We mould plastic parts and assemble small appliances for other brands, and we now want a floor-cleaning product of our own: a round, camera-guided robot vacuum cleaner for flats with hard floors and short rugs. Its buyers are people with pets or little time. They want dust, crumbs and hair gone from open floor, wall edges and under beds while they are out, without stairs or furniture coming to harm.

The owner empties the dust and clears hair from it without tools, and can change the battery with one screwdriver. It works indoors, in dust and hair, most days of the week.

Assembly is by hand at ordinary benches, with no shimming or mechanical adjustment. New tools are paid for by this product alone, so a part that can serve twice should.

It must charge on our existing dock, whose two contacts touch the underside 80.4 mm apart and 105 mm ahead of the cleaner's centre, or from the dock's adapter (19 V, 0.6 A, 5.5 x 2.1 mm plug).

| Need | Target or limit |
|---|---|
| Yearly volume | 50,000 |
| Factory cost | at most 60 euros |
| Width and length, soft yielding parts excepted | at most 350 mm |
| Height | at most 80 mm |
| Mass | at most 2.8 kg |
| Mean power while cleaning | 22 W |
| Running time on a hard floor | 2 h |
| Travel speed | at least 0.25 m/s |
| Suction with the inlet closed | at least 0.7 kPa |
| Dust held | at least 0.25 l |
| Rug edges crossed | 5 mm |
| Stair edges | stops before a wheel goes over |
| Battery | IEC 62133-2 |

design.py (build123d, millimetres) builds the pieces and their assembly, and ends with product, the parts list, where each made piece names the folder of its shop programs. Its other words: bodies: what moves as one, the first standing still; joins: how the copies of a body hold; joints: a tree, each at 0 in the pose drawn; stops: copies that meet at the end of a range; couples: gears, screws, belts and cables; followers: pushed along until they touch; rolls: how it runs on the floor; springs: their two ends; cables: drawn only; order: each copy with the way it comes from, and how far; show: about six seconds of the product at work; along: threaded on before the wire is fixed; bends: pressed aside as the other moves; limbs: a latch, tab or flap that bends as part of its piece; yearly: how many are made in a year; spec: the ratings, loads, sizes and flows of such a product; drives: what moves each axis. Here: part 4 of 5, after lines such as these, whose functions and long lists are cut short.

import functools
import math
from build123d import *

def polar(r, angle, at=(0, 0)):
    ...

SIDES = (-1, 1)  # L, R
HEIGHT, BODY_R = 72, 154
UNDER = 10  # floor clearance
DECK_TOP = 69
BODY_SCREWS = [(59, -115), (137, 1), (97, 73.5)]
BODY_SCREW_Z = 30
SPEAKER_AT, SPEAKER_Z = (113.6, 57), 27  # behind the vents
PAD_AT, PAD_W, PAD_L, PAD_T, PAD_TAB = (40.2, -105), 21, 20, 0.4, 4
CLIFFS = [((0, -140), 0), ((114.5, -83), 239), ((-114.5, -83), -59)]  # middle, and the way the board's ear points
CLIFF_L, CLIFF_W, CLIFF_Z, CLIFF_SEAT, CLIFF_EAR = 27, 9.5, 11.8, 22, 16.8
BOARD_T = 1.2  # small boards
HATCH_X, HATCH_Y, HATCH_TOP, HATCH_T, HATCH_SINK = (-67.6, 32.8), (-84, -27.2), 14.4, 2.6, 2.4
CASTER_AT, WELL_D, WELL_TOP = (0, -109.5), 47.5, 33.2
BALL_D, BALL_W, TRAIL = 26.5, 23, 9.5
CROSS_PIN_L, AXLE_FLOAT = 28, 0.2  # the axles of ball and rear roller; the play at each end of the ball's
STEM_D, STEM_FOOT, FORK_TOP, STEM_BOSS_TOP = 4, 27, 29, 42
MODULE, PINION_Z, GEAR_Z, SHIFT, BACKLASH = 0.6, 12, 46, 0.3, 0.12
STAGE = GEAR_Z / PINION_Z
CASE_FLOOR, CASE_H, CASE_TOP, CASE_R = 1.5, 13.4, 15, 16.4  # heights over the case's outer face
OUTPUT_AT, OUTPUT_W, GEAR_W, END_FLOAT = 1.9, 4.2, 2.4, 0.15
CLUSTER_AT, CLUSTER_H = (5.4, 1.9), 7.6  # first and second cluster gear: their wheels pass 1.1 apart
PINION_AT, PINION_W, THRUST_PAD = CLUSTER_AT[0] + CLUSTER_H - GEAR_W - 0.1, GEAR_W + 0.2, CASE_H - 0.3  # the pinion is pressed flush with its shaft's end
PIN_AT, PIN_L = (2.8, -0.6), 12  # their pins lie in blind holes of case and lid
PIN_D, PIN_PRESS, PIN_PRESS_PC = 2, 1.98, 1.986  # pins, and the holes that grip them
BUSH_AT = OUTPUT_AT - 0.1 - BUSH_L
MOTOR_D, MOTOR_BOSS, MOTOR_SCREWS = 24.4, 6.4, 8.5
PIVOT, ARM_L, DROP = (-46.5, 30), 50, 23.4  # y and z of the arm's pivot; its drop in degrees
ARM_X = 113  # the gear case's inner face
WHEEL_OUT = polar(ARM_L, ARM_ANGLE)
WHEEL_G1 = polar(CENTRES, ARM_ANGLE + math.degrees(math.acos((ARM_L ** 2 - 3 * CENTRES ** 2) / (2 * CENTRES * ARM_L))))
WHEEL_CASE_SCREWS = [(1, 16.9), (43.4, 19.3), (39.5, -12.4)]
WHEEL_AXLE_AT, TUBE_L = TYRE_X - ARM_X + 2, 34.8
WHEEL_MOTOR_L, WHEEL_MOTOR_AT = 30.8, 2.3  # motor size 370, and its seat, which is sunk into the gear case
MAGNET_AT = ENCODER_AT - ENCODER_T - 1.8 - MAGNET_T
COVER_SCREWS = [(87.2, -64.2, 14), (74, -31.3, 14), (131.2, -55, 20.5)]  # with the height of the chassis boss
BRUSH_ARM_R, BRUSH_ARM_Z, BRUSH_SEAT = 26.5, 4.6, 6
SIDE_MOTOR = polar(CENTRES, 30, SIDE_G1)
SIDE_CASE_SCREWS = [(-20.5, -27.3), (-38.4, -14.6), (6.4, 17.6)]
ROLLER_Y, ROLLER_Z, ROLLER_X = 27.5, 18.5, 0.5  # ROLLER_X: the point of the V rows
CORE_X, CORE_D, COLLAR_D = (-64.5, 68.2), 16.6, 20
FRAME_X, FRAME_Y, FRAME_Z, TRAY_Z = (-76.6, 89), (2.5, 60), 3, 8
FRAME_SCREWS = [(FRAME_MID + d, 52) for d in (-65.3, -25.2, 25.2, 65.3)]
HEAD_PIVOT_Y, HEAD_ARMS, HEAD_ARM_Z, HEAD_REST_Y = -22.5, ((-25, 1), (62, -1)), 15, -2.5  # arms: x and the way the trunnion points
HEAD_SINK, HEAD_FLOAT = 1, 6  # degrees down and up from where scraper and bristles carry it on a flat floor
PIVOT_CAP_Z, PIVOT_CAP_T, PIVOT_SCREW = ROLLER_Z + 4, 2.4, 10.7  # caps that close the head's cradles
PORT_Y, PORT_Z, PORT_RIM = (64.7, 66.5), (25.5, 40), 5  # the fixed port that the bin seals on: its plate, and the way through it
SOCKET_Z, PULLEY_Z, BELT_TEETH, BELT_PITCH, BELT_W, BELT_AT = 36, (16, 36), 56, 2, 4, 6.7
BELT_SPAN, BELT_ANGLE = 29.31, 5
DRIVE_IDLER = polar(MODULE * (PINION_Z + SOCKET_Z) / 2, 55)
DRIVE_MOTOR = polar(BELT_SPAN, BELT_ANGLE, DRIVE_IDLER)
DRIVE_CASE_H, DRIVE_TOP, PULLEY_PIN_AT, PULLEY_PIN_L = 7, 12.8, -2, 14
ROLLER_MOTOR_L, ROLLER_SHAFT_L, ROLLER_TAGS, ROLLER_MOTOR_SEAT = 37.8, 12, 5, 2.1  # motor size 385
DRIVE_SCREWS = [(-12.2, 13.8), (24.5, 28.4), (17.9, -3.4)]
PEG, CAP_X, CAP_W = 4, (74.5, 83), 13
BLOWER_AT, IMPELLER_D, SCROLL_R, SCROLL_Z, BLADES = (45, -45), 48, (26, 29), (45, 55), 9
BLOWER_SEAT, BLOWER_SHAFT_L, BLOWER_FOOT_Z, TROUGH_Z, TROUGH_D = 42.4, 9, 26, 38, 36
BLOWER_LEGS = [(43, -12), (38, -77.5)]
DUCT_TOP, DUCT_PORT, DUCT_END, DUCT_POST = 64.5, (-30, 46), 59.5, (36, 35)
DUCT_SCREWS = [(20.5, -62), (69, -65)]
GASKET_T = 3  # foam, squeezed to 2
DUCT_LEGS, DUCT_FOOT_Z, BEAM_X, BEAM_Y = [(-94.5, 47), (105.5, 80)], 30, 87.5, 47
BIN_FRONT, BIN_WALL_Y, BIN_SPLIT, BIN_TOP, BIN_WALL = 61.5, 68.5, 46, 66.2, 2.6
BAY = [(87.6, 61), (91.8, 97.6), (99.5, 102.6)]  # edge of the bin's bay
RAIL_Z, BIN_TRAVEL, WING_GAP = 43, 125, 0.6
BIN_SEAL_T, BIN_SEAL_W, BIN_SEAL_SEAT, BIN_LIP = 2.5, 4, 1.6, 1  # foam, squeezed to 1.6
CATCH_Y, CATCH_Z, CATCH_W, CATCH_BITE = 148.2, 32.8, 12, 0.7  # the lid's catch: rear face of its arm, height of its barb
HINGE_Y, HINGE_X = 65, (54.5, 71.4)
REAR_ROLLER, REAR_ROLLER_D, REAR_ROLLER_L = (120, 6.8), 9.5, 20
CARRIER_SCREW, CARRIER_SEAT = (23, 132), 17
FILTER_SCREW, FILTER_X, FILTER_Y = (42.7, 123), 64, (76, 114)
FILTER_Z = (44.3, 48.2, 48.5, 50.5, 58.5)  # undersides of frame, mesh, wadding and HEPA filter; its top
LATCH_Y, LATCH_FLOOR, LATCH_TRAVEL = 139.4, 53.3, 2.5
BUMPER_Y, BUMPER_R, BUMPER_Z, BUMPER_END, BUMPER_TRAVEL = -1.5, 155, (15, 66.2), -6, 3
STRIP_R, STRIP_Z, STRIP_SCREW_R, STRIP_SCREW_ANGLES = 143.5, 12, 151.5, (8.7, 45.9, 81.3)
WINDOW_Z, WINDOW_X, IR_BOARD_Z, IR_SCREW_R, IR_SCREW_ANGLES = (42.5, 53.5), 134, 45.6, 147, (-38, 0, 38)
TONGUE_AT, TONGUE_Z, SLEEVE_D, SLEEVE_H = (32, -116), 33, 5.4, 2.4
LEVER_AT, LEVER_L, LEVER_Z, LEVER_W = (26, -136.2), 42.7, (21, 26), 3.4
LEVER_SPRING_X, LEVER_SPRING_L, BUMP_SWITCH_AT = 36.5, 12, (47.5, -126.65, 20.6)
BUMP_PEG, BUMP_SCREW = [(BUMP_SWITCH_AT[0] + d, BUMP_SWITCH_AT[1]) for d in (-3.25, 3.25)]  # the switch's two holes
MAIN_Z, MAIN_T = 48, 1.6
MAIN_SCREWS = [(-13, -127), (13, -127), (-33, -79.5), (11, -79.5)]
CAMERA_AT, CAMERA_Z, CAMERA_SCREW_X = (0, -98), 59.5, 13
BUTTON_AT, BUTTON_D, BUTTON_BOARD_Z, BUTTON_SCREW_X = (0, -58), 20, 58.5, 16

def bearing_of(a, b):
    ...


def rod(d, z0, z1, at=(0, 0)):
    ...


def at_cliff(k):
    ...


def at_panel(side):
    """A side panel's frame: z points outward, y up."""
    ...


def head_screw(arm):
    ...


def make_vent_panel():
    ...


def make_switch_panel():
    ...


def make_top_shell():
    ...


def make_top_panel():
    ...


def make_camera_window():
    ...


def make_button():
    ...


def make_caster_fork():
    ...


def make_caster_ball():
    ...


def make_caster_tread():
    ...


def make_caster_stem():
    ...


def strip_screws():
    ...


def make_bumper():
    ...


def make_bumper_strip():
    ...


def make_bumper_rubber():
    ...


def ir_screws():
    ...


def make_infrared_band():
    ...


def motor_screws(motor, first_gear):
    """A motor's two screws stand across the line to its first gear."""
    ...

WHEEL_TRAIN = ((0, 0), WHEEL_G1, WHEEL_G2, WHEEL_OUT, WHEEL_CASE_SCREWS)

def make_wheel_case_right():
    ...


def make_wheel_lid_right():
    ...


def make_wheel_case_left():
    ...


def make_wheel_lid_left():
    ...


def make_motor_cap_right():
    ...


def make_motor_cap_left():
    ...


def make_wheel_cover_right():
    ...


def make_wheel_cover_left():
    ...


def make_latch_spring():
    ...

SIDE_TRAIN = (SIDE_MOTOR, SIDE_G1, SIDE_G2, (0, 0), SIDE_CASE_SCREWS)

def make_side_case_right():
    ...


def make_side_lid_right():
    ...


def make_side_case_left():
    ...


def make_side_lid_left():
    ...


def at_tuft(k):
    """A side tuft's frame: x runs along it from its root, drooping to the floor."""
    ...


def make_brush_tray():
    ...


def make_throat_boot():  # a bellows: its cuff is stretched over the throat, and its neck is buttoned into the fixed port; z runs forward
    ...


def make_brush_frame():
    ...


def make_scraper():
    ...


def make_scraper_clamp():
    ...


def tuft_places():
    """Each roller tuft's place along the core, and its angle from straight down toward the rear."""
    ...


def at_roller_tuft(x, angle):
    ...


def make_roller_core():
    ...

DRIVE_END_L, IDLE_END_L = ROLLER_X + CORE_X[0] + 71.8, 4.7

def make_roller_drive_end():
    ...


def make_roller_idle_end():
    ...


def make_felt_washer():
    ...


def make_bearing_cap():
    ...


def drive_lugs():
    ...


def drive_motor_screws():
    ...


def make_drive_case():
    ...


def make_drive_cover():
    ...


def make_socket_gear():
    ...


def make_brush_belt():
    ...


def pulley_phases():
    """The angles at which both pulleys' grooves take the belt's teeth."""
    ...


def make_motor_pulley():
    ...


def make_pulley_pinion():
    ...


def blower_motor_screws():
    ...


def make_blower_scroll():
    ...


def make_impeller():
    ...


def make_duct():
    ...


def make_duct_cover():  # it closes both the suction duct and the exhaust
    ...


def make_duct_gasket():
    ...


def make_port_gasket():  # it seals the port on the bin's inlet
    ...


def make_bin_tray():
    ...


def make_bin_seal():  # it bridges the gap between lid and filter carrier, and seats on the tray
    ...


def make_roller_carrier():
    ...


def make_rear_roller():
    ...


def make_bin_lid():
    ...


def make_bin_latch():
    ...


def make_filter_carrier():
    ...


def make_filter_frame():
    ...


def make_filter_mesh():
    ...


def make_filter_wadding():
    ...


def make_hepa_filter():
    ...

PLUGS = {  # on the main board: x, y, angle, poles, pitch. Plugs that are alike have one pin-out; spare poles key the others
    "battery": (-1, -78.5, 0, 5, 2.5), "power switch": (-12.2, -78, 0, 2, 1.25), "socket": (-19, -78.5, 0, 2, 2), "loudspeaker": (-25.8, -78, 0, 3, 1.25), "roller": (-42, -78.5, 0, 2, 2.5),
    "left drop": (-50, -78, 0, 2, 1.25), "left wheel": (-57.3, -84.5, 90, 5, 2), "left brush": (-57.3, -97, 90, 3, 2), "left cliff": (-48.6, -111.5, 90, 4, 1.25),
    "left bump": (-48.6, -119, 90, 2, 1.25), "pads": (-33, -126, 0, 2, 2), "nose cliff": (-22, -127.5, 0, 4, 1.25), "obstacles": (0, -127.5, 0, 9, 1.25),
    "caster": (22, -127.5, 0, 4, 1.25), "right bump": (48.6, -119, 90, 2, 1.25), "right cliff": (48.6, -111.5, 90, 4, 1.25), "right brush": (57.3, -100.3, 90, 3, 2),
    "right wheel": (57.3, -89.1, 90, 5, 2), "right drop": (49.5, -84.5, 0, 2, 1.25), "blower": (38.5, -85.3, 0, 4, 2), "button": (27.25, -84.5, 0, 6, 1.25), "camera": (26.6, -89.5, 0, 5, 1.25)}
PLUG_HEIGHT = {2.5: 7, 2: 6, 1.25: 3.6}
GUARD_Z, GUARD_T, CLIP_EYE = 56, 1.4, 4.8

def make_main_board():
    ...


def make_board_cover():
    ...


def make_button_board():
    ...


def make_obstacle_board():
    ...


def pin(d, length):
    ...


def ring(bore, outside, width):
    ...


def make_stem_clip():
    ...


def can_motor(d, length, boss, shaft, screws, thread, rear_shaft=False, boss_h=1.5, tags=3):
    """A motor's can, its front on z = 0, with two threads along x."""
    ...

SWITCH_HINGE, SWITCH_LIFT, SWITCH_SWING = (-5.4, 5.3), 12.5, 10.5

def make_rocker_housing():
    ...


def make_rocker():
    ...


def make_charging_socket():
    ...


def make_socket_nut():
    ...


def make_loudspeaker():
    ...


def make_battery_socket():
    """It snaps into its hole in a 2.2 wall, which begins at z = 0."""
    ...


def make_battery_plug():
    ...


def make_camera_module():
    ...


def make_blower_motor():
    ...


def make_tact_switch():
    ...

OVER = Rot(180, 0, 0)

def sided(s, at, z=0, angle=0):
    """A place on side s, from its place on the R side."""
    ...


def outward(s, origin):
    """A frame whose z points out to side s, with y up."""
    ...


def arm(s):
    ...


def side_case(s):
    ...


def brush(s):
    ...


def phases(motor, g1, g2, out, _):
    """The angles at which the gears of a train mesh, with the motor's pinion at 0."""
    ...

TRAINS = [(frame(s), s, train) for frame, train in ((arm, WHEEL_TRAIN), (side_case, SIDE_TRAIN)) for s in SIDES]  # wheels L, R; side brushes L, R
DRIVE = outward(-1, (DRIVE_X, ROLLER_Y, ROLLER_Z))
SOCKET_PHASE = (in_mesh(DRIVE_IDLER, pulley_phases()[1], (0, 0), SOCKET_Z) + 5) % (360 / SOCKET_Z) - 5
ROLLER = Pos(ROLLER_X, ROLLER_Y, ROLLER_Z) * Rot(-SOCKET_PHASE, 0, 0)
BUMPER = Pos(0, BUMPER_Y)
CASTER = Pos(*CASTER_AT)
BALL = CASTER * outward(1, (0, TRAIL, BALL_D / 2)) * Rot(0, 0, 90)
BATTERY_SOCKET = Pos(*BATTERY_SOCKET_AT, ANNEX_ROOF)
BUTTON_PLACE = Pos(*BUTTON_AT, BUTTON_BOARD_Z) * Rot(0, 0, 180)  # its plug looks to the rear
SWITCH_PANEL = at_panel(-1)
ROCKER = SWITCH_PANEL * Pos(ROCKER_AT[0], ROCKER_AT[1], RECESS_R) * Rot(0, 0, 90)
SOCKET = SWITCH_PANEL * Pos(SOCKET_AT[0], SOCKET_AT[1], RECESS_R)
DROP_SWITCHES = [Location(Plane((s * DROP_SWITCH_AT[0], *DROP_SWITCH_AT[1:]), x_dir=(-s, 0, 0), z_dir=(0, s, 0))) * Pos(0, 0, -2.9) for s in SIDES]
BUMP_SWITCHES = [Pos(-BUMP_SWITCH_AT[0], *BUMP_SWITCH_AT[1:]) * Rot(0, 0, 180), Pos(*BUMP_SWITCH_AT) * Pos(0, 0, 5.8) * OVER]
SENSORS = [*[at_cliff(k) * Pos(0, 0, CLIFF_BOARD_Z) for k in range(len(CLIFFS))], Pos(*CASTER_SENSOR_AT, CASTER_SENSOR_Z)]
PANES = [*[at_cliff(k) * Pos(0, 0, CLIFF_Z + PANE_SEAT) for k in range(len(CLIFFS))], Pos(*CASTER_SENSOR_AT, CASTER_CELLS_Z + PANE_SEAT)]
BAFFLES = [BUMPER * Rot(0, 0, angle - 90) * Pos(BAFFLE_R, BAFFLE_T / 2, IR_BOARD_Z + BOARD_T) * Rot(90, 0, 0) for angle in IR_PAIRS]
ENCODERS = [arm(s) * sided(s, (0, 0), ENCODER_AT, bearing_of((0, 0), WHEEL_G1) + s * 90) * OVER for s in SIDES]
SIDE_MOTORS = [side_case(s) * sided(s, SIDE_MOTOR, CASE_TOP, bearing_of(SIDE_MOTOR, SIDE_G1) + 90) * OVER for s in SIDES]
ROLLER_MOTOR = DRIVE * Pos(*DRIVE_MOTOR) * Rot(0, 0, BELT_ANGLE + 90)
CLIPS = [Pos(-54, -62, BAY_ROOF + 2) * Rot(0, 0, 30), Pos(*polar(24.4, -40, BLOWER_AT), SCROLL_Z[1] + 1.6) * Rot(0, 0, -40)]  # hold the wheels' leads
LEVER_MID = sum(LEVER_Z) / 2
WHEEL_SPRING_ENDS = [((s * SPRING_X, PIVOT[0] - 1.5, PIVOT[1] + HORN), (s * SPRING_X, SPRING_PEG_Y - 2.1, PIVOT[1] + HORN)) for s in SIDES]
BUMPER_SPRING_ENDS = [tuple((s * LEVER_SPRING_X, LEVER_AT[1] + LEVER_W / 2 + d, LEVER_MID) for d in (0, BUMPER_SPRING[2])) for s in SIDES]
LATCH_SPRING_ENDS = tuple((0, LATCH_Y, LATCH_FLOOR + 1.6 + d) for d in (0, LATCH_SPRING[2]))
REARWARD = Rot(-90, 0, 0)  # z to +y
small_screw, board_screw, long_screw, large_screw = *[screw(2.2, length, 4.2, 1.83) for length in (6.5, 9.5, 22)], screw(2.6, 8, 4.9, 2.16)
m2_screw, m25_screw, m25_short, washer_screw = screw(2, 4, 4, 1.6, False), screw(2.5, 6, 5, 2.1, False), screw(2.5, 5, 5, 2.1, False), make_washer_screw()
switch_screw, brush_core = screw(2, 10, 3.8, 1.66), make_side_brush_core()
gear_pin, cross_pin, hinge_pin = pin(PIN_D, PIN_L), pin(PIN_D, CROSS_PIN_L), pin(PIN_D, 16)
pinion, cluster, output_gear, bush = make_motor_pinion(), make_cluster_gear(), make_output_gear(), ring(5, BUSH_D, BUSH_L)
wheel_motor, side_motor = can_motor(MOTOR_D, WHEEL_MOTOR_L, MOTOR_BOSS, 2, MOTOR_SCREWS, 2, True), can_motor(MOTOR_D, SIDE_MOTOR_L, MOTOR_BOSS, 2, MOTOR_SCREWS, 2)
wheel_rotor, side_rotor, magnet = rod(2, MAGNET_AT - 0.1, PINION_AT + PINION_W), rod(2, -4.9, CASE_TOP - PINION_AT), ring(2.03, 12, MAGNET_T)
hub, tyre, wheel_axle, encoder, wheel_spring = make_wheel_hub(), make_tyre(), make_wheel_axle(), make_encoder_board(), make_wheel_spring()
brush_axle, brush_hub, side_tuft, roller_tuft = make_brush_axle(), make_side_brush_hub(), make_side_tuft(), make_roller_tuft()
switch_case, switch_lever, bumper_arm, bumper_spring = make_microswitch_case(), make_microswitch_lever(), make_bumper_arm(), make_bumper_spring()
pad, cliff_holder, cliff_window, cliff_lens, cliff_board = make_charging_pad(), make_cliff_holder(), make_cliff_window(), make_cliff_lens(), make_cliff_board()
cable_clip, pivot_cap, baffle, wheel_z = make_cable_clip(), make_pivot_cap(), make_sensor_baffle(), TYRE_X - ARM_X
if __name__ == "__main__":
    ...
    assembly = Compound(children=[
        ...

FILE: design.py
        BATTERY_SOCKET * make_battery_socket(),  # Battery socket-1
        BATTERY_SOCKET * make_battery_plug(),  # Battery plug-1
        *[sided(s, PAD_AT, UNDER - PAD_T) * pad for s in SIDES],  # Charging pad
        *[at_cliff(k) * cliff_holder for k in range(len(CLIFFS))],  # Cliff holder
        *[place * cliff_window for place in PANES],  # Cliff window
        *[place * cliff_lens for place in PANES],  # Cliff lens
        *[place * cliff_board for place in SENSORS],  # Floor sensor board
        *[place * Pos(CLIFF_EAR, 0, BOARD_T) * small_screw for place in SENSORS],  # Sensor screw
        at_panel(1) * make_vent_panel(),  # Vent panel-1
        SWITCH_PANEL * make_switch_panel(),  # Switch panel-1
        ROCKER * make_rocker_housing(),  # Power switch-1
        ROCKER * Pos(0, 0, 0.75) * Rot(0, 11, 0) * make_rocker(),  # Power switch rocker-1
        SOCKET * make_charging_socket(),  # Charging socket-1
        SOCKET * Pos(0, 0, -3.8) * make_socket_nut(),  # Socket nut-1
        Pos(*SPEAKER_AT, SPEAKER_Z) * make_loudspeaker(),  # Loudspeaker-1
        Pos(0, 0, MAIN_Z) * make_main_board(),  # Main board-1
        make_board_cover(),  # Board cover-1
        *[Pos(*at, MAIN_Z + MAIN_T + GUARD_T) * board_screw for at in MAIN_SCREWS],  # Board screw
        *[place * cable_clip for place in CLIPS],  # Cable clip

        make_top_shell(),  # Top shell-1
        *[sided(s, at, BODY_SCREW_Z) * OVER * large_screw for s in SIDES for at in BODY_SCREWS],  # Body screw
        Pos(0, 0, DECK_TOP) * make_top_panel(),  # Top panel-1
        Pos(*CAMERA_AT, DECK_TOP) * make_camera_window(),  # Camera window-1
        Pos(*CAMERA_AT, CAMERA_Z) * make_camera_module(),  # Camera module-1
        Pos(*BUTTON_AT) * make_button(),  # Button-1
        BUTTON_PLACE * make_button_board(),  # Button board-1
        Pos(*BUTTON_AT, BUTTON_BOARD_Z + BOARD_T) * make_tact_switch(),  # Start switch-1
        Pos(*BUTTON_AT, BUTTON_BOARD_Z + BOARD_T) * rod(3.5, 2.5, 4.3),  # Start switch plunger-1
        *[Pos(s * x, at[1], z) * OVER * small_screw for x, at, z in ((CAMERA_SCREW_X, CAMERA_AT, CAMERA_Z), (BUTTON_SCREW_X, BUTTON_AT, BUTTON_BOARD_Z)) for s in SIDES],  # Top screw

        CASTER * make_caster_fork(),  # Caster fork-1
        CASTER * make_caster_stem(),  # Caster stem-1
        CASTER * Pos(0, 0, STEM_BOSS_TOP + 0.15) * make_stem_clip(),  # Stem clip-1
        BALL * make_caster_ball(),  # Caster ball-1
        BALL * make_caster_tread(),  # Caster tread-1
        CASTER * outward(1, (-CROSS_PIN_L / 2, TRAIL, BALL_D / 2)) * cross_pin,  # Caster axle-1

        make_wheel_cover_left(),  # Wheel cover left-1
        make_wheel_cover_right(),  # Wheel cover right-1
        *[sided(s, (x, y), z - 1.6) * OVER * small_screw for s in SIDES for x, y, z in COVER_SCREWS],  # Wheel cover screw
        arm(-1) * make_wheel_case_left(),  # Wheel gear case left-1
        arm(1) * make_wheel_case_right(),  # Wheel gear case right-1
        arm(-1) * make_wheel_lid_left(),  # Wheel gear lid left-1
        arm(1) * make_wheel_lid_right(),  # Wheel gear lid right-1
        arm(-1) * make_motor_cap_left(),  # Motor cap left-1
        arm(1) * make_motor_cap_right(),  # Motor cap right-1
        *[arm(s) * sided(s, at, CASE_TOP) * small_screw for s in SIDES for at in WHEEL_CASE_SCREWS],  # Wheel case screw
        *[arm(s) * sided(s, (0, 0), WHEEL_MOTOR_AT, bearing_of((0, 0), WHEEL_G1) + 90) * wheel_motor for s in SIDES],  # Wheel motor
        *[arm(s) * wheel_rotor for s in SIDES],  # Wheel motor rotor
        *[place * encoder for place in ENCODERS],  # Encoder board
        *[arm(s) * Pos(0, 0, MAGNET_AT) * magnet for s in SIDES],  # Encoder magnet
        *[arm(s) * sided(s, WHEEL_OUT, WHEEL_AXLE_AT) * wheel_axle for s in SIDES],  # Wheel axle
        *[arm(s) * sided(s, WHEEL_OUT, wheel_z) * hub for s in SIDES],  # Wheel hub
        *[arm(s) * sided(s, WHEEL_OUT, wheel_z) * tyre for s in SIDES],  # Tyre
        *[Pos(ends[0]) * REARWARD * wheel_spring for ends in WHEEL_SPRING_ENDS],  # Suspension spring
        *[place * switch_case for place in DROP_SWITCHES + BUMP_SWITCHES],  # Microswitch
        *[place * switch_lever for place in DROP_SWITCHES + BUMP_SWITCHES],  # Microswitch lever
        *[sided(s, BUMP_SCREW, BUMP_SWITCH_AT[2] + 5.8) * switch_screw for s in SIDES],  # Microswitch screw

        side_case(-1) * make_side_case_left(),  # Side gear case left-1
        side_case(1) * make_side_case_right(),  # Side gear case right-1
        side_case(-1) * make_side_lid_left(),  # Side gear lid left-1
        side_case(1) * make_side_lid_right(),  # Side gear lid right-1
        *[side_case(s) * sided(s, at, CASE_TOP) * long_screw for s in SIDES for at in SIDE_CASE_SCREWS],  # Side case screw
        *[place * side_motor for place in SIDE_MOTORS],  # Side brush motor
        *[side_case(s) * sided(s, SIDE_MOTOR, CASE_TOP) * OVER * side_rotor for s in SIDES],  # Side brush motor rotor
        *[brush(s) * Pos(0, 0, BRUSH_SEAT) * brush_axle for s in SIDES],  # Side brush axle
        *[brush(s) * brush_core for s in SIDES],  # Side brush core
        *[brush(s) * brush_hub for s in SIDES],  # Side brush hub
        *[brush(s) * at_tuft(k) * side_tuft for s in SIDES for k in range(3)],  # Side brush tuft

        *[frame * sided(s, train[0], PINION_AT) * pinion for frame, s, train in TRAINS],  # Motor pinion
        *[frame * sided(s, train[k + 1], CLUSTER_AT[k], phases(*train)[k]) * cluster for frame, s, train in TRAINS for k in (0, 1)],  # Cluster gear
        *[frame * sided(s, train[k + 1], PIN_AT[k]) * gear_pin for frame, s, train in TRAINS for k in (0, 1)],  # Gear pin
        *[frame * sided(s, train[3], OUTPUT_AT, phases(*train)[2]) * output_gear for frame, s, train in TRAINS],  # Output gear
        *[frame * sided(s, train[3], BUSH_AT) * bush for frame, s, train in TRAINS],  # Axle bush
        *[frame * sided(s, at, WHEEL_MOTOR_AT + CASE_FLOOR) * m2_screw if train is WHEEL_TRAIN else frame * sided(s, at, CASE_H) * OVER * m2_screw for frame, s, train in TRAINS for at in motor_screws(*train[:2])],  # Small motor screw
        *[arm(s) * sided(s, WHEEL_OUT, wheel_z) * OVER * m25_screw for s in SIDES],  # Axle screw

        make_brush_tray(),  # Brush tray-1
        *[Pos(x, HEAD_PIVOT_Y, PIVOT_CAP_Z) * Rot(0, 0, 90 - 90 * way) * pivot_cap for x, way in HEAD_ARMS],  # Pivot cap
        *[Pos(*head_screw(a), PIVOT_CAP_Z + PIVOT_CAP_T) * large_screw for a in HEAD_ARMS],  # Tray screw
        Rot(90, 0, 0) * make_throat_boot(),  # Throat boot-1
        DRIVE * make_drive_case(),  # Roller drive case-1
        DRIVE * make_drive_cover(),  # Roller drive cover-1
        *[DRIVE * Pos(*at, z) * small_screw for places, z in ((DRIVE_SCREWS, DRIVE_CASE_H + 1.6), (drive_lugs(), 1.8)) for at in places],  # Roller drive screw
        ROLLER_MOTOR * can_motor(27.7, ROLLER_MOTOR_L, 10, 2.3, 8, 2.5, boss_h=2, tags=ROLLER_TAGS),  # Roller motor-1
        DRIVE * Pos(*DRIVE_MOTOR) * rod(2.3, -4.9, ROLLER_SHAFT_L),  # Roller motor rotor-1
        *[DRIVE * Pos(*at, ROLLER_MOTOR_SEAT) * m25_short for at in drive_motor_screws()],  # Roller motor screw
        DRIVE * Pos(*DRIVE_MOTOR) * Rot(0, 0, pulley_phases()[0]) * make_motor_pulley(),  # Motor pulley-1
        DRIVE * Pos(*DRIVE_MOTOR, BELT_AT) * Rot(0, 0, BELT_ANGLE + 180) * make_brush_belt(),  # Roller belt-1
        DRIVE * Pos(*DRIVE_IDLER) * Rot(0, 0, pulley_phases()[1]) * make_pulley_pinion(),  # Pulley pinion-1
        DRIVE * Pos(*DRIVE_IDLER, PULLEY_PIN_AT) * pin(PIN_D, PULLEY_PIN_L),  # Pulley pin-1
        DRIVE * Rot(0, 0, SOCKET_PHASE) * make_socket_gear(),  # Socket gear-1
        DRIVE * Pos(0, 0, -3.2) * ring(8, 10.6, 5),  # Drive bearing inner ring-1
        DRIVE * Pos(0, 0, -3.2) * ring(10.66, 16, 5),  # Drive bearing outer ring-1
        ROLLER * make_roller_core(),  # Roller core-1
        *[ROLLER * at_roller_tuft(*place) * roller_tuft for place in tuft_places()],  # Roller tuft
        ROLLER * outward(-1, (CORE_X[0], 0, 0)) * make_roller_drive_end(),  # Roller drive end-1
        ROLLER * outward(-1, (CORE_X[0] - DRIVE_END_L, 0, 0)) * make_felt_washer(),  # Felt washer-1
        ROLLER * outward(1, (CORE_X[1], 0, 0)) * make_roller_idle_end(),  # Roller idle end-1
        ROLLER * outward(1, (CORE_X[1] - 0.4, 0, 0)) * pin(3, 12),  # Roller pin-1
        outward(1, (CAP_X[0] + 0.5, ROLLER_Y, ROLLER_Z)) * ring(3, 5.2, 4),  # Idle bearing inner ring-1
        outward(1, (CAP_X[0] + 0.5, ROLLER_Y, ROLLER_Z)) * ring(5.26, 10, 4),  # Idle bearing outer ring-1
        outward(1, (CAP_X[0], ROLLER_Y, ROLLER_Z)) * make_bearing_cap(),  # Bearing cap-1
        make_brush_frame(),  # Brush frame-1
        make_scraper(),  # Scraper-1
        make_scraper_clamp(),  # Scraper clamp-1
        *[Pos(*at, FRAME_Z + 2) * OVER * small_screw for at in FRAME_SCREWS],  # Frame screw

        make_blower_scroll(),  # Blower scroll-1
        Pos(*BLOWER_AT, BLOWER_SEAT) * make_blower_motor(),  # Blower motor-1
        Pos(*BLOWER_AT, BLOWER_SEAT) * rod(3, -5.9, BLOWER_SHAFT_L),  # Blower motor rotor-1
        *[Pos(*at, BLOWER_SEAT + 1.6) * m25_short for at in blower_motor_screws()],  # Blower motor screw
        Pos(*BLOWER_AT) * make_impeller(),  # Impeller-1
        *[Pos(*at, BLOWER_FOOT_Z + 1.8) * large_screw for at in BLOWER_LEGS],  # Blower screw
        make_duct(),  # Duct-1
        make_duct_cover(),  # Duct cover-1
        Pos(0, DUCT_END + GASKET_T) * Rot(90, 0, 0) * make_duct_gasket(),  # Duct gasket-1
        Pos(0, PORT_Y[1] + GASKET_T) * Rot(90, 0, 0) * make_port_gasket(),  # Port gasket-1
        *[Pos(*at, SCROLL_Z[1] + 1.6) * small_screw for at in DUCT_SCREWS],  # Duct screw
        *[Pos(*at, DUCT_FOOT_Z + 1.8) * large_screw for at in DUCT_LEGS],  # Duct leg screw

        BUMPER * make_bumper(),  # Bumper-1
        BUMPER * make_bumper_strip(),  # Bumper strip-1
        *[BUMPER * sided(s, at, STRIP_Z + 1.6) * OVER * small_screw for s in SIDES for at in strip_screws()],  # Strip screw
        BUMPER * make_bumper_rubber(),  # Bumper rubber-1
        BUMPER * make_infrared_band(),  # Infrared window-1
        BUMPER * Pos(0, 0, IR_BOARD_Z) * make_obstacle_board(),  # Obstacle sensor board-1
        *[BUMPER * Pos(*at, IR_BOARD_Z) * OVER * small_screw for at in ir_screws()],  # Obstacle board screw
        *[place * baffle for place in BAFFLES],  # Sensor baffle
        *[sided(s, TONGUE_AT, TONGUE_Z + SLEEVE_H) * washer_screw for s in SIDES],  # Tongue screw
        *[Pos(s * LEVER_AT[0], LEVER_AT[1], LEVER_MID) * Rot(0, 90 - 90 * s, 0) * bumper_arm for s in SIDES],  # Bumper arm
        *[sided(s, LEVER_AT, LEVER_Z[1] + 0.2) * washer_screw for s in SIDES],  # Bumper arm screw
        *[Pos(ends[0]) * REARWARD * bumper_spring for ends in BUMPER_SPRING_ENDS],  # Bumper spring

        make_bin_tray(),  # Bin tray-1
        make_roller_carrier(),  # Rear roller carrier-1
        *[sided(s, CARRIER_SCREW, CARRIER_SEAT) * OVER * small_screw for s in SIDES],  # Carrier screw
        outward(1, (0, *REAR_ROLLER)) * make_rear_roller(),  # Rear roller-1
        outward(1, (-CROSS_PIN_L / 2, *REAR_ROLLER)) * cross_pin,  # Rear roller axle-1
        make_bin_lid(),  # Bin lid-1
        *[outward(s, (s * (HINGE_X[0] + 0.45), HINGE_Y, BIN_SPLIT)) * hinge_pin for s in SIDES],  # Hinge pin
        make_bin_latch(),  # Bin latch-1
        Pos(LATCH_SPRING_ENDS[0]) * make_latch_spring(),  # Latch spring-1
        Pos(0, LATCH_Y, LATCH_FLOOR) * OVER * washer_screw,  # Latch screw-1
        make_filter_carrier(),  # Filter carrier-1
        *[sided(s, FILTER_SCREW, BIN_SPLIT) * OVER * small_screw for s in SIDES],  # Filter carrier screw
        Pos(0, 0, BIN_SPLIT - BIN_SEAL_T) * make_bin_seal(),  # Bin seal-1
        make_filter_frame(),  # Primary filter frame-1
        Pos(0, 0, FILTER_Z[1]) * make_filter_mesh(),  # Primary filter mesh-1
        Pos(0, 0, FILTER_Z[2]) * make_filter_wadding(),  # Wadding filter-1
        Pos(0, 0, FILTER_Z[3]) * make_hepa_filter(),  # HEPA filter-1
    ])


# ---------------------------------------------------------------- the product

def copies(name, *numbers):
    return [f"{name}-{k}" for k in numbers]


def each(name, count):
    return copies(name, *range(1, count + 1))


def first(*names):
    return [f"{name}-1" for name in names]


def made(material, finish, *names, **words):
    return {name: {"folder": name.lower().replace(" ", "_"), "material": material, "finish": finish, **words} for name in names}


def bought(what, *names, **words):
    return {name: {"bought": what, **words} for name in names}


def face_threads(spacing, d, pitch, depth=4.5):
    return [{"male": False, "d": d, "pitch": pitch, "from": [s * spacing, 0, 0], "to": [s * spacing, 0, -depth]} for s in SIDES]


def motor(what, name, grams, threads):
    return {**bought(what, name, finish="zinc steel", material="steel", grams=grams, threads=threads), **bought(what, name + " rotor", finish="steel", material="steel")}


def hinge(name, on, at, axis, **words):
    return {"name": name, "type": "hinge", "on": on, "moves": name, "at": list(at), "axis": list(axis), **words}


def slide(name, on, at, axis, **words):
    return {**hinge(name, on, at, axis, **words), "type": "slide"}


def put(names, way, travel=30, **words):
    return {"put": [names] if isinstance(names, str) else list(names), "from": list(way), "travel": travel, **words}


def group(name, base, *steps):
    return {"group": name, "steps": [{"put": [base] if isinstance(base, str) else base}, *steps]}


def spot(place, x=0, y=0, z=0):
    return [round(v, 3) for v in (place * Pos(x, y, z)).position]


def way_of(place, x=0, y=0, z=1):
    return [round(a - b, 4) for a, b in zip(spot(place, x, y, z), spot(place))]


X, Y, UP, DOWN, AHEAD, LEFT = [1, 0, 0], [0, 1, 0], [0, 0, 1], [0, 0, -1], [0, -1, 0], [-1, 0, 0]
HANDS = {-1: (1, "left"), 1: (2, "right")}
BLACK, WHITE, BLEND, POM = "#222225 plastic", "white plastic", "PC-ABS", "acetal (POM)"
TUFTS = each("Roller tuft", len(tuft_places()))
BAFFLE_COPIES, PANE_COPIES = each("Sensor baffle", len(BAFFLES)), [each(name, len(PANES)) for name in ("Cliff window", "Cliff lens")]
AXLE_THREAD = [{"male": False, "d": 2.5, "pitch": 0.45, "from": [0, 0, 0], "to": [0, 0, 5.2]}]

PIECES = {
    **made(BLEND, BLACK, "Chassis", "Battery hatch", "Vent panel", "Switch panel", "Top shell", "Wheel cover left", "Wheel cover right", "Caster fork", "Wheel hub",
           "Brush tray", "Roller drive end", "Roller idle end", "Scraper clamp", "Blower scroll", "Duct", "Duct cover", "Bin latch", "Pivot cap"),
    **made(BLEND, "#3c3e44 plastic", "Cliff holder"),
    **made("PA6-GF30", BLACK, "Wheel gear case left", "Wheel gear case right", "Wheel gear lid left", "Wheel gear lid right", "Side gear case left", "Side gear case right",
           "Side gear lid left", "Side gear lid right", "Roller drive case", "Roller drive cover", "Impeller"),
    **made(BLEND, "#4a4d54 plastic", "Roller core"),
    **made(BLEND, WHITE, "Bumper", "Bumper strip"),
    **made(BLEND, "#e6e04e plastic", "Brush frame"),
    **made(BLEND, "#9a9eb0 plastic", "Filter carrier"),
    **made(BLEND, "#a4b0e4 plastic", "Primary filter frame"),
    **made("PC", WHITE, "Top panel"),
    **made("PC", "#101014 plastic", "Cliff window", "Cliff lens", "Infrared window"),
    **made("PC", "clear", "Camera window", "Board cover"),
    **made("PC", "#c8cacc plastic", "Button"),
    **made("PC", "#303848 clear", "Bin tray", "Bin lid", "Rear roller carrier"),
    **made(POM, WHITE, "Motor pinion", "Cluster gear", "Output gear", "Motor cap left", "Motor cap right", "Motor pulley", "Pulley pinion", "Socket gear", "Bumper arm", "Caster ball"),
    **made(POM, BLACK, "Rear roller", "Side brush core"),
    **made("TPE", "#6c6c70 rubber", "Tyre"),
    **made("TPE", "#232326 rubber", "Side brush hub", "Bearing cap", "Caster tread"),
    **made("rubber EPDM", "#232326 rubber", "Bumper rubber"),
    **made("silicone", "#232326 rubber", "Throat boot", flexible=True),
    **made("rubber EPDM", "#47474a rubber", "Scraper"),
    **made("foam", "black foam", "Duct gasket", "Port gasket", "Bin seal", "Battery pad", "Sensor baffle"),
    **made("felt", "grey felt", "Felt washer"),
    **made("felt", "white felt", "Wadding filter"),
    **made("PET", "#e4e4f0 plastic", "Label"),
    **made("brass C260", "nickel", "Charging pad", set=True),
    **made("cold-heading steel C10C", "zinc steel", "Caster stem", "Side brush axle"),
    **made("cold-heading steel C10C", "zinc steel", "Wheel axle", threads=AXLE_THREAD),
    **made("spring steel", "steel", "Suspension spring", "Bumper spring", "Latch spring"),
    **made("FR4", "green", "Main board", "Encoder board", "Button board"),
    **made("FR4", "black", "Floor sensor board", "Obstacle sensor board"),
    **bought("TAPPING 2.2x6.5", "Hatch screw", "Sensor screw", "Top screw", "Wheel cover screw", "Wheel case screw", "Roller drive screw", "Frame screw", "Duct screw",
             "Strip screw", "Obstacle board screw", "Carrier screw", "Filter carrier screw"),
    **bought("TAPPING 2.6x8", "Body screw", "Blower screw", "Duct leg screw", "Tray screw"),
    **bought("TAPPING 2.2x9.5", "Board screw"),
    **bought("TAPPING 2x10", "Microswitch screw"),
    **bought("TAPPING 2.2x22", "Side case screw"),
    **bought("washer-head tapping screw 2.6 x 8", "Tongue screw", "Bumper arm screw", "Latch screw", finish="zinc steel", material="steel", grams=0.7,
             threads=[{"male": True, "d": 2.6, "pitch": -1, "from": [0, 0, 0], "to": [0, 0, -8]}]),
    **bought("ISO7045 M2x4 with nylon locking patch", "Small motor screw"),
    **bought("ISO7045 M2.5x6 with nylon locking patch", "Axle screw"),
    **bought("ISO7045 M2.5x5 with nylon locking patch", "Roller motor screw", "Blower motor screw"),
    **bought("ISO2338 2x12", "Gear pin"),
    **bought("ISO2338 2x14", "Pulley pin"),
    **bought("steel pin 2 x 28", "Caster axle", finish="steel", material="steel", grams=0.7),
    **bought("steel pin 2 x 28, knurled at one end", "Rear roller axle", finish="steel", material="steel", grams=0.7),
    **bought("steel pin 2 x 16, knurled at one end", "Hinge pin", finish="steel", material="steel", grams=0.4),
    **bought("steel pin 3 x 12, knurled at one end", "Roller pin", finish="steel", material="steel", grams=0.7),
    **bought("DIN6799 3.2", "Stem clip"),
    **bought("BEARING 688", "Drive bearing inner ring", "Drive bearing outer ring"),
    **bought("BEARING 623", "Idle bearing inner ring", "Idle bearing outer ring"),
    **bought("sintered bronze bush 5 x 9 x 8", "Axle bush", finish="bronze", material="sintered bronze", grams=2.3),
    **motor("DC motor 370, 12 V 3 W, 5600 rpm, knurled shaft and rear shaft", "Wheel motor", 51, face_threads(MOTOR_SCREWS, 2, 0.4)),
    **motor("DC motor 310, 12 V 1 W, 9000 rpm, knurled shaft", "Side brush motor", 27, face_threads(MOTOR_SCREWS, 2, 0.4)),
    **motor("DC motor 385, 12 V 7 W, 9500 rpm, knurled shaft", "Roller motor", 75, face_threads(8, 2.5, 0.45, 3)),
    **motor("brushless motor 28 mm with driver, 14.4 V 10 W, 15000 rpm, knurled shaft", "Blower motor", 52, face_threads(8, 2.5, 0.45)),
    **bought("ring magnet 12 x 2 x 1.5, bonded ferrite, 8 poles", "Encoder magnet", finish="#2a2a2a plastic", material="ferrite", grams=0.6),
    **bought("lithium-ion battery pack 14.4 V 2600 mAh, four 18650 cells with protection board and thermistor", "Battery", finish="#2b62b8 plastic", material="PVC", grams=200),
    **bought("panel socket, 5 poles, 2.5 pitch, 3 A a pole", "Battery socket", finish=WHITE, material="PA6", grams=0.9),
    **bought("latching plug, 5 poles, 2.5 pitch, 3 A a pole", "Battery plug", finish=WHITE, material="PA6", grams=0.8),
    **bought("camera module with vision processor, 5 V 1 W", "Camera module", finish=BLACK, material="FR4", grams=9),
    **bought("loudspeaker 28 x 5, 8 ohm 0.5 W", "Loudspeaker", finish=BLACK, material="steel", grams=5.5),
    **bought("rocker switch 15 x 10.5, 3 A", "Power switch", finish=BLACK, material="PA6", grams=1.4),
    **bought("rocker switch 15 x 10.5, 3 A", "Power switch rocker", finish=BLACK, material="PA6", grams=0.5),
    **bought("subminiature microswitch with lever, 13 x 6, 3 A", "Microswitch", finish=BLACK, material="PA6", grams=0.6),
    **bought("subminiature microswitch with lever, 13 x 6, 3 A", "Microswitch lever", finish="steel", material="stainless steel 304", grams=0.1),
    **bought("tact switch 6 x 6 x 4.3, 50 mA", "Start switch", finish=BLACK, material="PA6", grams=0.25),
    **bought("tact switch 6 x 6 x 4.3, 50 mA", "Start switch plunger", finish=BLACK, material="PA6", grams=0.03),
    **bought("self-adhesive cable clip, 4.8 eye", "Cable clip", finish=WHITE, material="PA6", grams=0.15),
    **bought("JACK 5.5x2.1", "Charging socket"),
    **bought("panel nut M8 x 1, 10 across flats", "Socket nut", finish="nickel", material="brass", grams=0.6, threads=[{"male": False, "d": 8, "pitch": 1, "from": [0, 0, 0], "to": [0, 0, 2]}]),
    **bought("timing belt GT2, 4 wide, 112 long", "Roller belt", finish="black rubber", material="rubber", grams=0.7, flexible=True),
    **bought("nylon bristle tuft, 62 long", "Side brush tuft", finish=BLACK, material="PA6", grams=0.3, flexible=True),
    **bought("nylon bristle tuft on a wire staple, 13 long", "Roller tuft", finish=BLACK, material="PA6", grams=0.04, flexible=True),
    **bought("nylon filter mesh, 100 micron", "Primary filter mesh", finish="#c4c4d8 plastic", material="fabric", grams=0.5),
    **bought("HEPA filter cartridge 128 x 38 x 8", "HEPA filter", finish=WHITE, material="paper", grams=12),
}

BODIES, JOINS, JOINTS, STOPS, COUPLES, FOLLOWERS, SPRINGS, DRIVES = {"chassis": first("Chassis")}, [], [], [], [], [], [], []


def gear_train(n, name, on, frame, s, train, axis, rotor):
    """Bodies, joints and couples of the n-th three-stage train, whose output is the body `name`."""
    g1, g2 = copies("Cluster gear", 2 * n - 1, 2 * n)
    chain = [(name, f"Output gear-{n}"), (f"{name} second gear", g2), (f"{name} first gear", g1), (f"{name} rotor", f"Motor pinion-{n}")]
    BODIES.update({chain[1][0]: [g2], chain[2][0]: [g1], chain[3][0]: [rotor, chain[3][1]]})
    JOINTS.extend(hinge(body, on, spot(frame * sided(s, at, GEAR_W)), axis) for (body, _), at in zip(chain, train[3::-1]))
    COUPLES.extend({"follows": fast, "drive": slow, "ratio": -STAGE, "between": [small, large]} for (slow, large), (fast, small) in zip(chain, chain[1:]))
    JOINS.append([f"Motor pinion-{n}", rotor, "press"])


def microswitch(n, place, pressed_by):
    name = ("left drop switch", "right drop switch", "left bump switch", "right bump switch")[n - 1]
    BODIES[name] = [f"Microswitch lever-{n}"]
    JOINTS.append(hinge(name, "chassis", spot(place, *SWITCH_HINGE, 2.9), way_of(place, z=-1), range=[0, SWITCH_SWING]))
    FOLLOWERS.append({"joint": name, "between": [f"Microswitch lever-{n}", pressed_by], "toward": -1})


# Bumper and caster
BODIES["bumper"] = first("Bumper", "Bumper strip", "Bumper rubber", "Infrared window", "Obstacle sensor board") + each("Strip screw", 6) + each("Obstacle board screw", 3) + BAFFLE_COPIES
BODIES["caster"] = first("Caster fork", "Caster stem", "Stem clip", "Caster axle")
BODIES["caster ball"] = first("Caster ball", "Caster tread")
JOINTS += [slide("bumper", "chassis", (0, TONGUE_AT[1], TONGUE_Z), Y, range=[0, BUMPER_TRAVEL]),
           hinge("caster", "chassis", (*CASTER_AT, WELL_TOP), UP), hinge("caster ball", "caster", spot(CASTER, 0, TRAIL, BALL_D / 2), X)]
STOPS += [{"joint": "bumper", "at": end, "between": first("Bumper", "Chassis")} for end in (0, BUMPER_TRAVEL)]

JOINS += [[*first("Bumper rubber", "Bumper"), "glue"], [*first("Infrared window", "Bumper"), "glue"],
          [*first("Caster stem", "Caster fork"), "press"], [*first("Caster axle", "Caster fork"), "snap"], [*first("Caster tread", "Caster ball"), "overmould"],
          *[[baffle, "Obstacle sensor board-1", "glue"] for baffle in BAFFLE_COPIES]]
JOINS += [[pane, seat, "glue"] for panes in PANE_COPIES for pane, seat in zip(panes, each("Cliff holder", 3) + first("Chassis"))]  # solvent cement

# Wheel modules, side brushes and bumper arms
for s, (n, hand) in HANDS.items():
    swing, wheel, broom, lever = f"{hand} wheel arm", f"{hand} wheel", f"{hand} side brush", f"{hand} bumper arm"
    case, side_tub, cover, cap = first(f"Wheel gear case {hand}", f"Side gear case {hand}", f"Wheel cover {hand}", f"Motor cap {hand}")
    tufts = copies("Side brush tuft", 3 * n - 2, 3 * n - 1, 3 * n)
    BODIES[swing] = [case, cap, f"Wheel gear lid {hand}-1", f"Wheel motor-{n}", f"Encoder board-{n}", f"Axle bush-{n}", *copies("Wheel case screw", 3 * n - 2, 3 * n - 1, 3 * n),
                     *copies("Gear pin", 2 * n - 1, 2 * n), *copies("Small motor screw", 2 * n - 1, 2 * n)]
    BODIES[wheel] = [f"{name}-{n}" for name in ("Wheel axle", "Wheel hub", "Tyre", "Output gear", "Axle screw")]
    BODIES[broom] = [f"Side brush axle-{n}", f"Side brush core-{n}", f"Side brush hub-{n}", f"Output gear-{n + 2}", *tufts]
    BODIES[lever] = [f"Bumper arm-{n}"]
    JOINTS += [hinge(swing, "chassis", (s * ARM_X, *PIVOT), LEFT, range=[0, DROP], lifted=True), hinge(lever, "chassis", (s * LEVER_AT[0], LEVER_AT[1], LEVER_MID), (0, 0, s), range=[0, 4.2])]
    gear_train(n, wheel, swing, arm(s), s, WHEEL_TRAIN, X, f"Wheel motor rotor-{n}")
    gear_train(n + 2, broom, "chassis", side_case(s), s, SIDE_TRAIN, (0, 0, -s), f"Side brush motor rotor-{n}")
    BODIES[f"{wheel} rotor"].append(f"Encoder magnet-{n}")
    FOLLOWERS.append({"joint": lever, "between": [f"Bumper arm-{n}", "Bumper-1"], "toward": -1})
    microswitch(n, DROP_SWITCHES[n - 1], cap)
    microswitch(n + 2, BUMP_SWITCHES[n - 1], f"Bumper arm-{n}")
    STOPS += [{"joint": swing, "at": end, "between": [case, stop]} for end, stop in ((0, "Top shell-1"), (DROP, cover))]
    SPRINGS += [{"copy": f"Suspension spring-{n}", "from": [swing, WHEEL_SPRING_ENDS[n - 1][0]], "to": ["chassis", WHEEL_SPRING_ENDS[n - 1][1]]},
                {"copy": f"Bumper spring-{n}", "from": [lever, BUMPER_SPRING_ENDS[n - 1][0]], "to": ["chassis", BUMPER_SPRING_ENDS[n - 1][1]]}]
    JOINS += [[a, b, "press"] for a, b in ((cap, case), (f"Axle bush-{n}", case), (f"Axle bush-{n + 2}", side_tub), (f"Output gear-{n}", f"Wheel axle-{n}"),
                                           (f"Output gear-{n + 2}", f"Side brush axle-{n}"), (f"Microswitch-{n}", cover),
                                           *[(f"Gear pin-{2 * n + k}", tub) for k, tub in ((-1, case), (0, case), (3, side_tub), (4, side_tub))])]
    JOINS += [[f"Encoder board-{n}", f"Wheel motor-{n}", "solder"], [f"Tyre-{n}", f"Wheel hub-{n}", "overmould"],
              [f"Charging pad-{n}", "Chassis-1", "stake"],  # its two tabs are folded over
              [f"Side brush core-{n}", f"Side brush axle-{n}", "snap"],
              [f"Encoder magnet-{n}", f"Wheel motor rotor-{n}", "glue"], *[[f"Side brush hub-{n}", insert, "overmould"] for insert in (f"Side brush core-{n}", *tufts)]]
    DRIVES += [{"joint": wheel, "by": [f"Wheel motor-{n}", f"Wheel motor rotor-{n}"], "rated": 0.1, "peak": 0.5, "speed": 510},
               {"joint": broom, "by": [f"Side brush motor-{n}", f"Side brush motor rotor-{n}"], "rated": 0.03, "peak": 0.15, "speed": 900}]

# Brush head and blower
BODIES["brush head"] = (first("Brush tray", "Throat boot", "Roller drive case", "Roller drive cover", "Roller motor", "Roller belt", "Pulley pin", "Drive bearing outer ring", "Idle bearing outer ring",
                              "Bearing cap", "Brush frame", "Scraper", "Scraper clamp") + each("Roller drive screw", 5) + each("Roller motor screw", 2) + each("Frame screw", 4))
BODIES["roller"] = first("Roller core", "Roller drive end", "Roller idle end", "Felt washer", "Roller pin", "Idle bearing inner ring", "Socket gear", "Drive bearing inner ring") + TUFTS
BODIES["pulley"] = first("Pulley pinion")
BODIES["roller rotor"] = first("Roller motor rotor", "Motor pulley")
BODIES["blower"] = first("Blower motor rotor", "Impeller")
JOINTS += [hinge("brush head", "chassis", (0, HEAD_PIVOT_Y, ROLLER_Z), X, range=[-HEAD_SINK, HEAD_FLOAT], lifted=True, holds_by="load"),  # the floor carries it, on scraper and bristles
           hinge("roller", "brush head", spot(DRIVE), X),
           hinge("pulley", "brush head", spot(DRIVE, *DRIVE_IDLER, BELT_AT), X), hinge("roller rotor", "brush head", spot(DRIVE, *DRIVE_MOTOR), X),
           hinge("blower", "chassis", (*BLOWER_AT, BLOWER_SEAT), UP)]
STOPS += [{"joint": "brush head", "at": -HEAD_SINK, "between": first("Brush tray", "Chassis")}, {"joint": "brush head", "at": HEAD_FLOAT, "between": first("Brush tray", "Duct")}]
COUPLES += [{"follows": "pulley", "drive": "roller", "ratio": -SOCKET_Z / PINION_Z, "between": first("Pulley pinion", "Socket gear")},
            {"follows": "roller rotor", "drive": "pulley", "between": first("Motor pulley", "Pulley pinion"), "belt": "Roller belt-1"}]
JOINS += [[*first(a, b), "press"] for a, b in (("Pulley pin", "Roller drive case"), ("Drive bearing outer ring", "Roller drive case"), ("Socket gear", "Drive bearing inner ring"),
                                               ("Motor pulley", "Roller motor rotor"), ("Roller pin", "Roller idle end"),
                                               ("Idle bearing inner ring", "Roller pin"), ("Idle bearing outer ring", "Bearing cap"), ("Impeller", "Blower motor rotor"),
                                               ("Throat boot", "Brush tray"))]
JOINS += [[tuft, "Roller core-1", "press"] for tuft in TUFTS]  # each is driven in on a staple that bites into the hole's wall
JOINS += [[*first(a, b), "glue"] for a, b in (("Roller drive end", "Roller core"), ("Roller idle end", "Roller core"), ("Duct cover", "Duct"),  # solvent cement
                                              ("Felt washer", "Roller drive end"), ("Duct gasket", "Duct"), ("Port gasket", "Duct"))]  # self-adhesive
JOINS.append([*first("Brush frame", "Brush tray"), "snap"])
DRIVES += [{"joint": "roller", "by": first("Roller motor", "Roller motor rotor"), "rated": 0.045, "peak": 0.16, "speed": 7200},
           {"joint": "blower", "by": first("Blower motor", "Blower motor rotor"), "rated": 0.005, "peak": 0.007, "speed": 90000}]

# Bin
BODIES["bin"] = first("Bin tray", "Rear roller carrier", "Rear roller axle") + each("Carrier screw", 2) + each("Hinge pin", 2)
BODIES["bin lid"] = first("Bin lid", "Filter carrier", "Bin seal", "Primary filter frame", "Primary filter mesh", "Wadding filter", "HEPA filter") + each("Filter carrier screw", 2)
BODIES["bin latch"] = first("Bin latch", "Latch screw")
BODIES["rear roller"] = first("Rear roller")
JOINTS += [slide("bin", "chassis", (0, BAY[1][1], RAIL_Z), Y, range=[0, BIN_TRAVEL], comes_out=True, after={"bin latch": LATCH_TRAVEL}),
           hinge("bin lid", "bin", (0, HINGE_Y, BIN_SPLIT), X, range=[0, 100], after={"bin": BIN_TRAVEL}, holds_by=first("Filter carrier", "Bin tray")),
           slide("bin latch", "bin lid", (0, LATCH_Y, BIN_TOP), DOWN, range=[0, LATCH_TRAVEL]), hinge("rear roller", "bin", (0, *REAR_ROLLER), X)]
STOPS += [{"joint": "bin lid", "at": 0, "between": first("Bin lid", "Bin tray")},
          {"joint": "bin latch", "at": 0, "between": first("Latch screw", "Bin lid")}, {"joint": "bin latch", "at": LATCH_TRAVEL, "between": first("Bin latch", "Bin lid")}]
SPRINGS.append({"copy": "Latch spring-1", "from": ["bin lid", LATCH_SPRING_ENDS[0]], "to": ["bin latch", LATCH_SPRING_ENDS[1]]})
JOINS += [[a, b, "press"] for a, b in (first("Rear roller axle", "Rear roller carrier"), *[(p, "Bin tray-1") for p in each("Hinge pin", 2)])]
JOINS += [[*first(a, b), how] for a, b, how in (("Primary filter frame", "Filter carrier", "snap"), ("Primary filter mesh", "Primary filter frame", "glue"),
                                                ("Bin seal", "Bin lid", "glue"), ("Bin seal", "Filter carrier", "glue"))]
LIMBS = [{"name": "lid catch", "of": "Filter carrier-1", "box": [[-CATCH_W, CATCH_Y - 3, CATCH_Z - 4], [CATCH_W, CATCH_Y + 2, BIN_SPLIT - 0.1]],
          "at": [0, CATCH_Y - 0.7, BIN_SPLIT], "axis": LEFT, "range": [0, 4]}]
FOLLOWERS.append({"joint": "lid catch", "between": first("Filter carrier", "Bin tray"), "toward": -1})

# Controls, and what is stuck on the body
BODIES["power switch"] = first("Power switch rocker")
BODIES["button"] = first("Button", "Start switch plunger")
JOINTS += [hinge("power switch", "chassis", spot(ROCKER, z=0.75), way_of(ROCKER, 0, -1, 0), range=[0, 22], holds_by=first("Power switch rocker", "Power switch")),
           slide("button", "chassis", (*BUTTON_AT, HEIGHT), DOWN, range=[0, 0.25], holds_by=first("Start switch plunger", "Start switch"))]  # the button only lies on the plunger, whose dome returns it
JOINS += [[*first(a, b), how] for a, b, how in (("Label", "Battery hatch", "glue"), ("Top panel", "Top shell", "glue"), ("Camera window", "Top shell", "glue"), ("Loudspeaker", "Chassis", "glue"),
                                                ("Power switch", "Switch panel", "snap"), ("Start switch", "Button board", "solder"), ("Battery pad", "Battery hatch", "glue"),
                                                ("Battery socket", "Chassis", "snap"), ("Battery plug", "Battery socket", "snap"))]
JOINS += [[clip, seat, "glue"] for clip, seat in zip(each("Cable clip", 2), first("Chassis", "Duct"))]


def wheel_module(s):
    n, hand = HANDS[s]
    out, inward = [s, 0, 0], [-s, 0, 0]
    return [group(f"{hand} wheel", f"Wheel hub-{n}", {"put": [f"Tyre-{n}"], "in_place": "poured"}),  # injected round the hub
            group(f"{hand} axle", f"Wheel axle-{n}", put(f"Output gear-{n}", out)),
            group(f"{hand} motor", [f"Wheel motor-{n}", f"Wheel motor rotor-{n}"], put(f"Encoder board-{n}", inward), put(f"Encoder magnet-{n}", inward)),
            group(f"{hand} arm", f"Wheel gear case {hand}-1", put(f"Axle bush-{n}", out), put(copies("Gear pin", 2 * n - 1, 2 * n), out), put(f"@{hand} motor", inward, 60),
                  put(copies("Small motor screw", 2 * n - 1, 2 * n), out), put(f"@{hand} axle", out, 40), put(f"Cluster gear-{2 * n}", out), put(f"Motor pinion-{n}", out),
                  put(f"Cluster gear-{2 * n - 1}", out), put(f"Wheel gear lid {hand}-1", out), put(copies("Wheel case screw", 3 * n - 2, 3 * n - 1, 3 * n), out),
                  put(f"@{hand} wheel", inward, 70), put(f"Axle screw-{n}", inward), put(f"Motor cap {hand}-1", inward)),
            group(f"{hand} module", f"Wheel cover {hand}-1", put([f"Microswitch-{n}", f"Microswitch lever-{n}"], UP), put(f"@{hand} arm", UP, 60)),
            put(f"@{hand} module", DOWN, 75), put(copies("Wheel cover screw", 3 * n - 2, 3 * n - 1, 3 * n), DOWN), put(f"Suspension spring-{n}", UP)]


def side_drive(s):
    n, hand = HANDS[s]
    return [group(f"{hand} brush axle", f"Side brush axle-{n}", put(f"Output gear-{n + 2}", UP)),
            group(f"{hand} brush motor", f"Side gear lid {hand}-1", put([f"Side brush motor-{n}", f"Side brush motor rotor-{n}"], UP),
                  put(copies("Small motor screw", 2 * n + 3, 2 * n + 4), DOWN), put(f"Motor pinion-{n + 2}", DOWN)),
            group(f"{hand} side drive", f"Side gear case {hand}-1", put(f"Axle bush-{n + 2}", UP), put(copies("Gear pin", 2 * n + 3, 2 * n + 4), UP), put(f"@{hand} brush axle", UP, 45),
                  put(f"Cluster gear-{2 * n + 4}", UP), put(f"Cluster gear-{2 * n + 3}", UP), put(f"@{hand} brush motor", UP)),
            put(f"@{hand} side drive", UP, 70), put(copies("Side case screw", 3 * n - 2, 3 * n - 1, 3 * n), UP, 45)]


def side_brush(s):
    n, hand = HANDS[s]
    return [group(f"{hand} side brush", [f"Side brush core-{n}", *copies("Side brush tuft", 3 * n - 2, 3 * n - 1, 3 * n)],
                  {"put": [f"Side brush hub-{n}"], "in_place": "poured"}),  # injected round core and tufts
            put(f"@{hand} side brush", DOWN)]


ORDER = [
    {"put": first("Chassis")}, put(each("Charging pad", 2), DOWN), put(each("Cliff holder", 3), UP, 60), *[put(panes, UP, 60) for panes in PANE_COPIES],
    put(each("Floor sensor board", 4), UP, 50), put(each("Sensor screw", 4), UP),
    group("caster ball", "Caster ball-1", {"put": first("Caster tread"), "in_place": "poured"}, put("Caster axle-1", X)),  # injected round the core
    group("caster", "Caster fork-1", put("Caster stem-1", UP), put("@caster ball", DOWN)), put("@caster", DOWN, 50), put("Stem clip-1", LEFT, 8),
    put("Loudspeaker-1", UP, 45), put("Battery socket-1", DOWN),
    group("switch panel", "Switch panel-1", put(first("Power switch", "Power switch rocker"), way_of(SWITCH_PANEL)), put("Charging socket-1", way_of(SWITCH_PANEL)), put("Socket nut-1", way_of(SWITCH_PANEL, z=-1))),
    put(["@switch panel"], UP, 50), put("Vent panel-1", UP, 50),
    *wheel_module(-1), *wheel_module(1), *side_drive(-1), *side_drive(1),
    group("roller drive", "Roller drive case-1", put(first("Drive bearing outer ring", "Drive bearing inner ring"), LEFT), put("Pulley pin-1", LEFT), put(first("Roller motor", "Roller motor rotor"), X, 50),
          put(each("Roller motor screw", 2), LEFT), put("Socket gear-1", LEFT), put("Pulley pinion-1", LEFT), put("Motor pulley-1", LEFT), put("Roller belt-1", LEFT),
          put("Roller drive cover-1", LEFT), put(copies("Roller drive screw", 1, 2, 3), LEFT)),
    group("brush head", "Brush tray-1", put("@roller drive", LEFT, 50), put(copies("Roller drive screw", 4, 5), LEFT)),
    put("@brush head", UP, 70), put(each("Pivot cap", 2), UP), put(each("Tray screw", 2), UP),
    *[put([f"Microswitch-{n}", f"Microswitch lever-{n}"], UP) for n in (3, 4)], put(each("Microswitch screw", 2), UP),
    put(each("Bumper arm", 2), UP), put(each("Bumper arm screw", 2), UP), put(each("Bumper spring", 2), UP),
    group("obstacle board", "Obstacle sensor board-1", put(BAFFLE_COPIES, UP)),
    group("obstacle sensors", "Infrared window-1", put("@obstacle board", Y), put(each("Obstacle board screw", 3), DOWN)),
    group("bumper", "Bumper-1", put("@obstacle sensors", Y, 100), put("Bumper rubber-1", AHEAD, 110)),
    {"put": ["@bumper"], "path": [[0, 0, SLEEVE_H + 0.2], [0, -160, 0]]}, put(each("Tongue screw", 2), UP), put("Bumper strip-1", DOWN), put(each("Strip screw", 6), DOWN),
    group("blower", "Blower scroll-1", put(first("Blower motor", "Blower motor rotor"), DOWN), put(each("Blower motor screw", 2), UP), put("Impeller-1", UP)),
    put("@blower", UP, 50), put(each("Blower screw", 2), UP, 45),
    group("duct", "Duct-1", put("Duct cover-1", UP), put(first("Duct gasket", "Port gasket"), Y)), put("@duct", UP, 45), put(each("Duct screw", 2), UP), put(each("Duct leg screw", 2), UP, 45),
    put("Throat boot-1", Y, 100),
    put("Main board-1", UP), put("Board cover-1", UP), put(each("Board screw", 4), UP), put(each("Cable clip", 2), UP),
    group("rear roller", "Rear roller carrier-1", put("Rear roller-1", DOWN), put("Rear roller axle-1", X)),
    group("primary filter", "Primary filter frame-1", put("Primary filter mesh-1", UP)),
    group("bin lid", "Bin lid-1", put("Latch spring-1", UP), put("Bin latch-1", UP), put("Latch screw-1", DOWN), put("Filter carrier-1", DOWN), put(each("Filter carrier screw", 2), DOWN),
          put("Bin seal-1", DOWN), put("HEPA filter-1", DOWN), put("Wadding filter-1", DOWN), put("@primary filter", DOWN)),
    group("bin", "Bin tray-1", put("@rear roller", DOWN), put(each("Carrier screw", 2), DOWN), put("@bin lid", UP), put("Hinge pin-1", LEFT), put("Hinge pin-2", X)),
    put("@bin", Y, BIN_TRAVEL),
    group("button board", "Button board-1", put(first("Start switch", "Start switch plunger"), UP)),
    group("top", "Top shell-1", put("Camera module-1", DOWN), put("Button-1", DOWN), put("@button board", DOWN), put(each("Top screw", 4), DOWN)),
    put("@top", UP, 45), put(each("Body screw", 6), DOWN, 40), put("Top panel-1", UP), put("Camera window-1", UP),
    put("Battery-1", DOWN, 55), put("Battery plug-1", DOWN), group("hatch", "Battery hatch-1", put("Battery pad-1", UP)),
    {"put": ["@hatch"], "turn": {"at": [0, HATCH_Y[1], UNDER], "axis": X, "angle": 12}, "path": [[0, -3.9, -0.8], [0, 0, -30]]}, put(each("Hatch screw", 2), DOWN), put("Label-1", DOWN),
    group("roller", "Roller core-1", *[put(tuft, way_of(ROLLER * at_roller_tuft(*place)), 10) for tuft, place in zip(TUFTS, tuft_places())], put("Roller drive end-1", LEFT), put("Felt washer-1", LEFT),
          put("Roller idle end-1", X), put("Roller pin-1", X), put(first("Idle bearing inner ring", "Idle bearing outer ring"), X), put("Bearing cap-1", X)),
    {"put": ["@roller"], "path": [[3.75, 0, 0], [0, 0, -45]]},
    group("brush frame", "Brush frame-1", put("Scraper-1", UP), put("Scraper clamp-1", UP), put(each("Frame screw", 4), DOWN)), put("@brush frame", DOWN),
    *side_brush(-1), *side_brush(1),
]


# ---------------------------------------------------------------- cables

def between(a, b):
    return (Vector(b) - Vector(a)).normalized()


def wire(d, colour, points, arrives, bodies=(), leaves=UP):
    """A smooth wire through points; `bodies` carry its last points."""
    ways = [Vector(leaves), *[(between(a, b) + between(b, c)).normalized() for a, b, c in zip(points, points[1:], points[2:])], Vector(arrives).normalized()]
    bodies = ["chassis"] * (len(points) - len(bodies)) + list(bodies)
    return {"d": d, "finish": f"{colour} rubber", "through": [[on, [round(v, 2) for v in p], [round(v, 3) for v in way]] for on, p, way in zip(bodies, points, ways)]}


def pole(plug, k):
    """Where the k-th wire leaves a plug of the main board."""
    x, y, angle, poles, pitch = PLUGS[plug]
    return Vector(*polar((k - (poles + 1) / 2) * pitch, angle, (x, y)), MAIN_Z + MAIN_T + PLUG_HEIGHT[pitch])
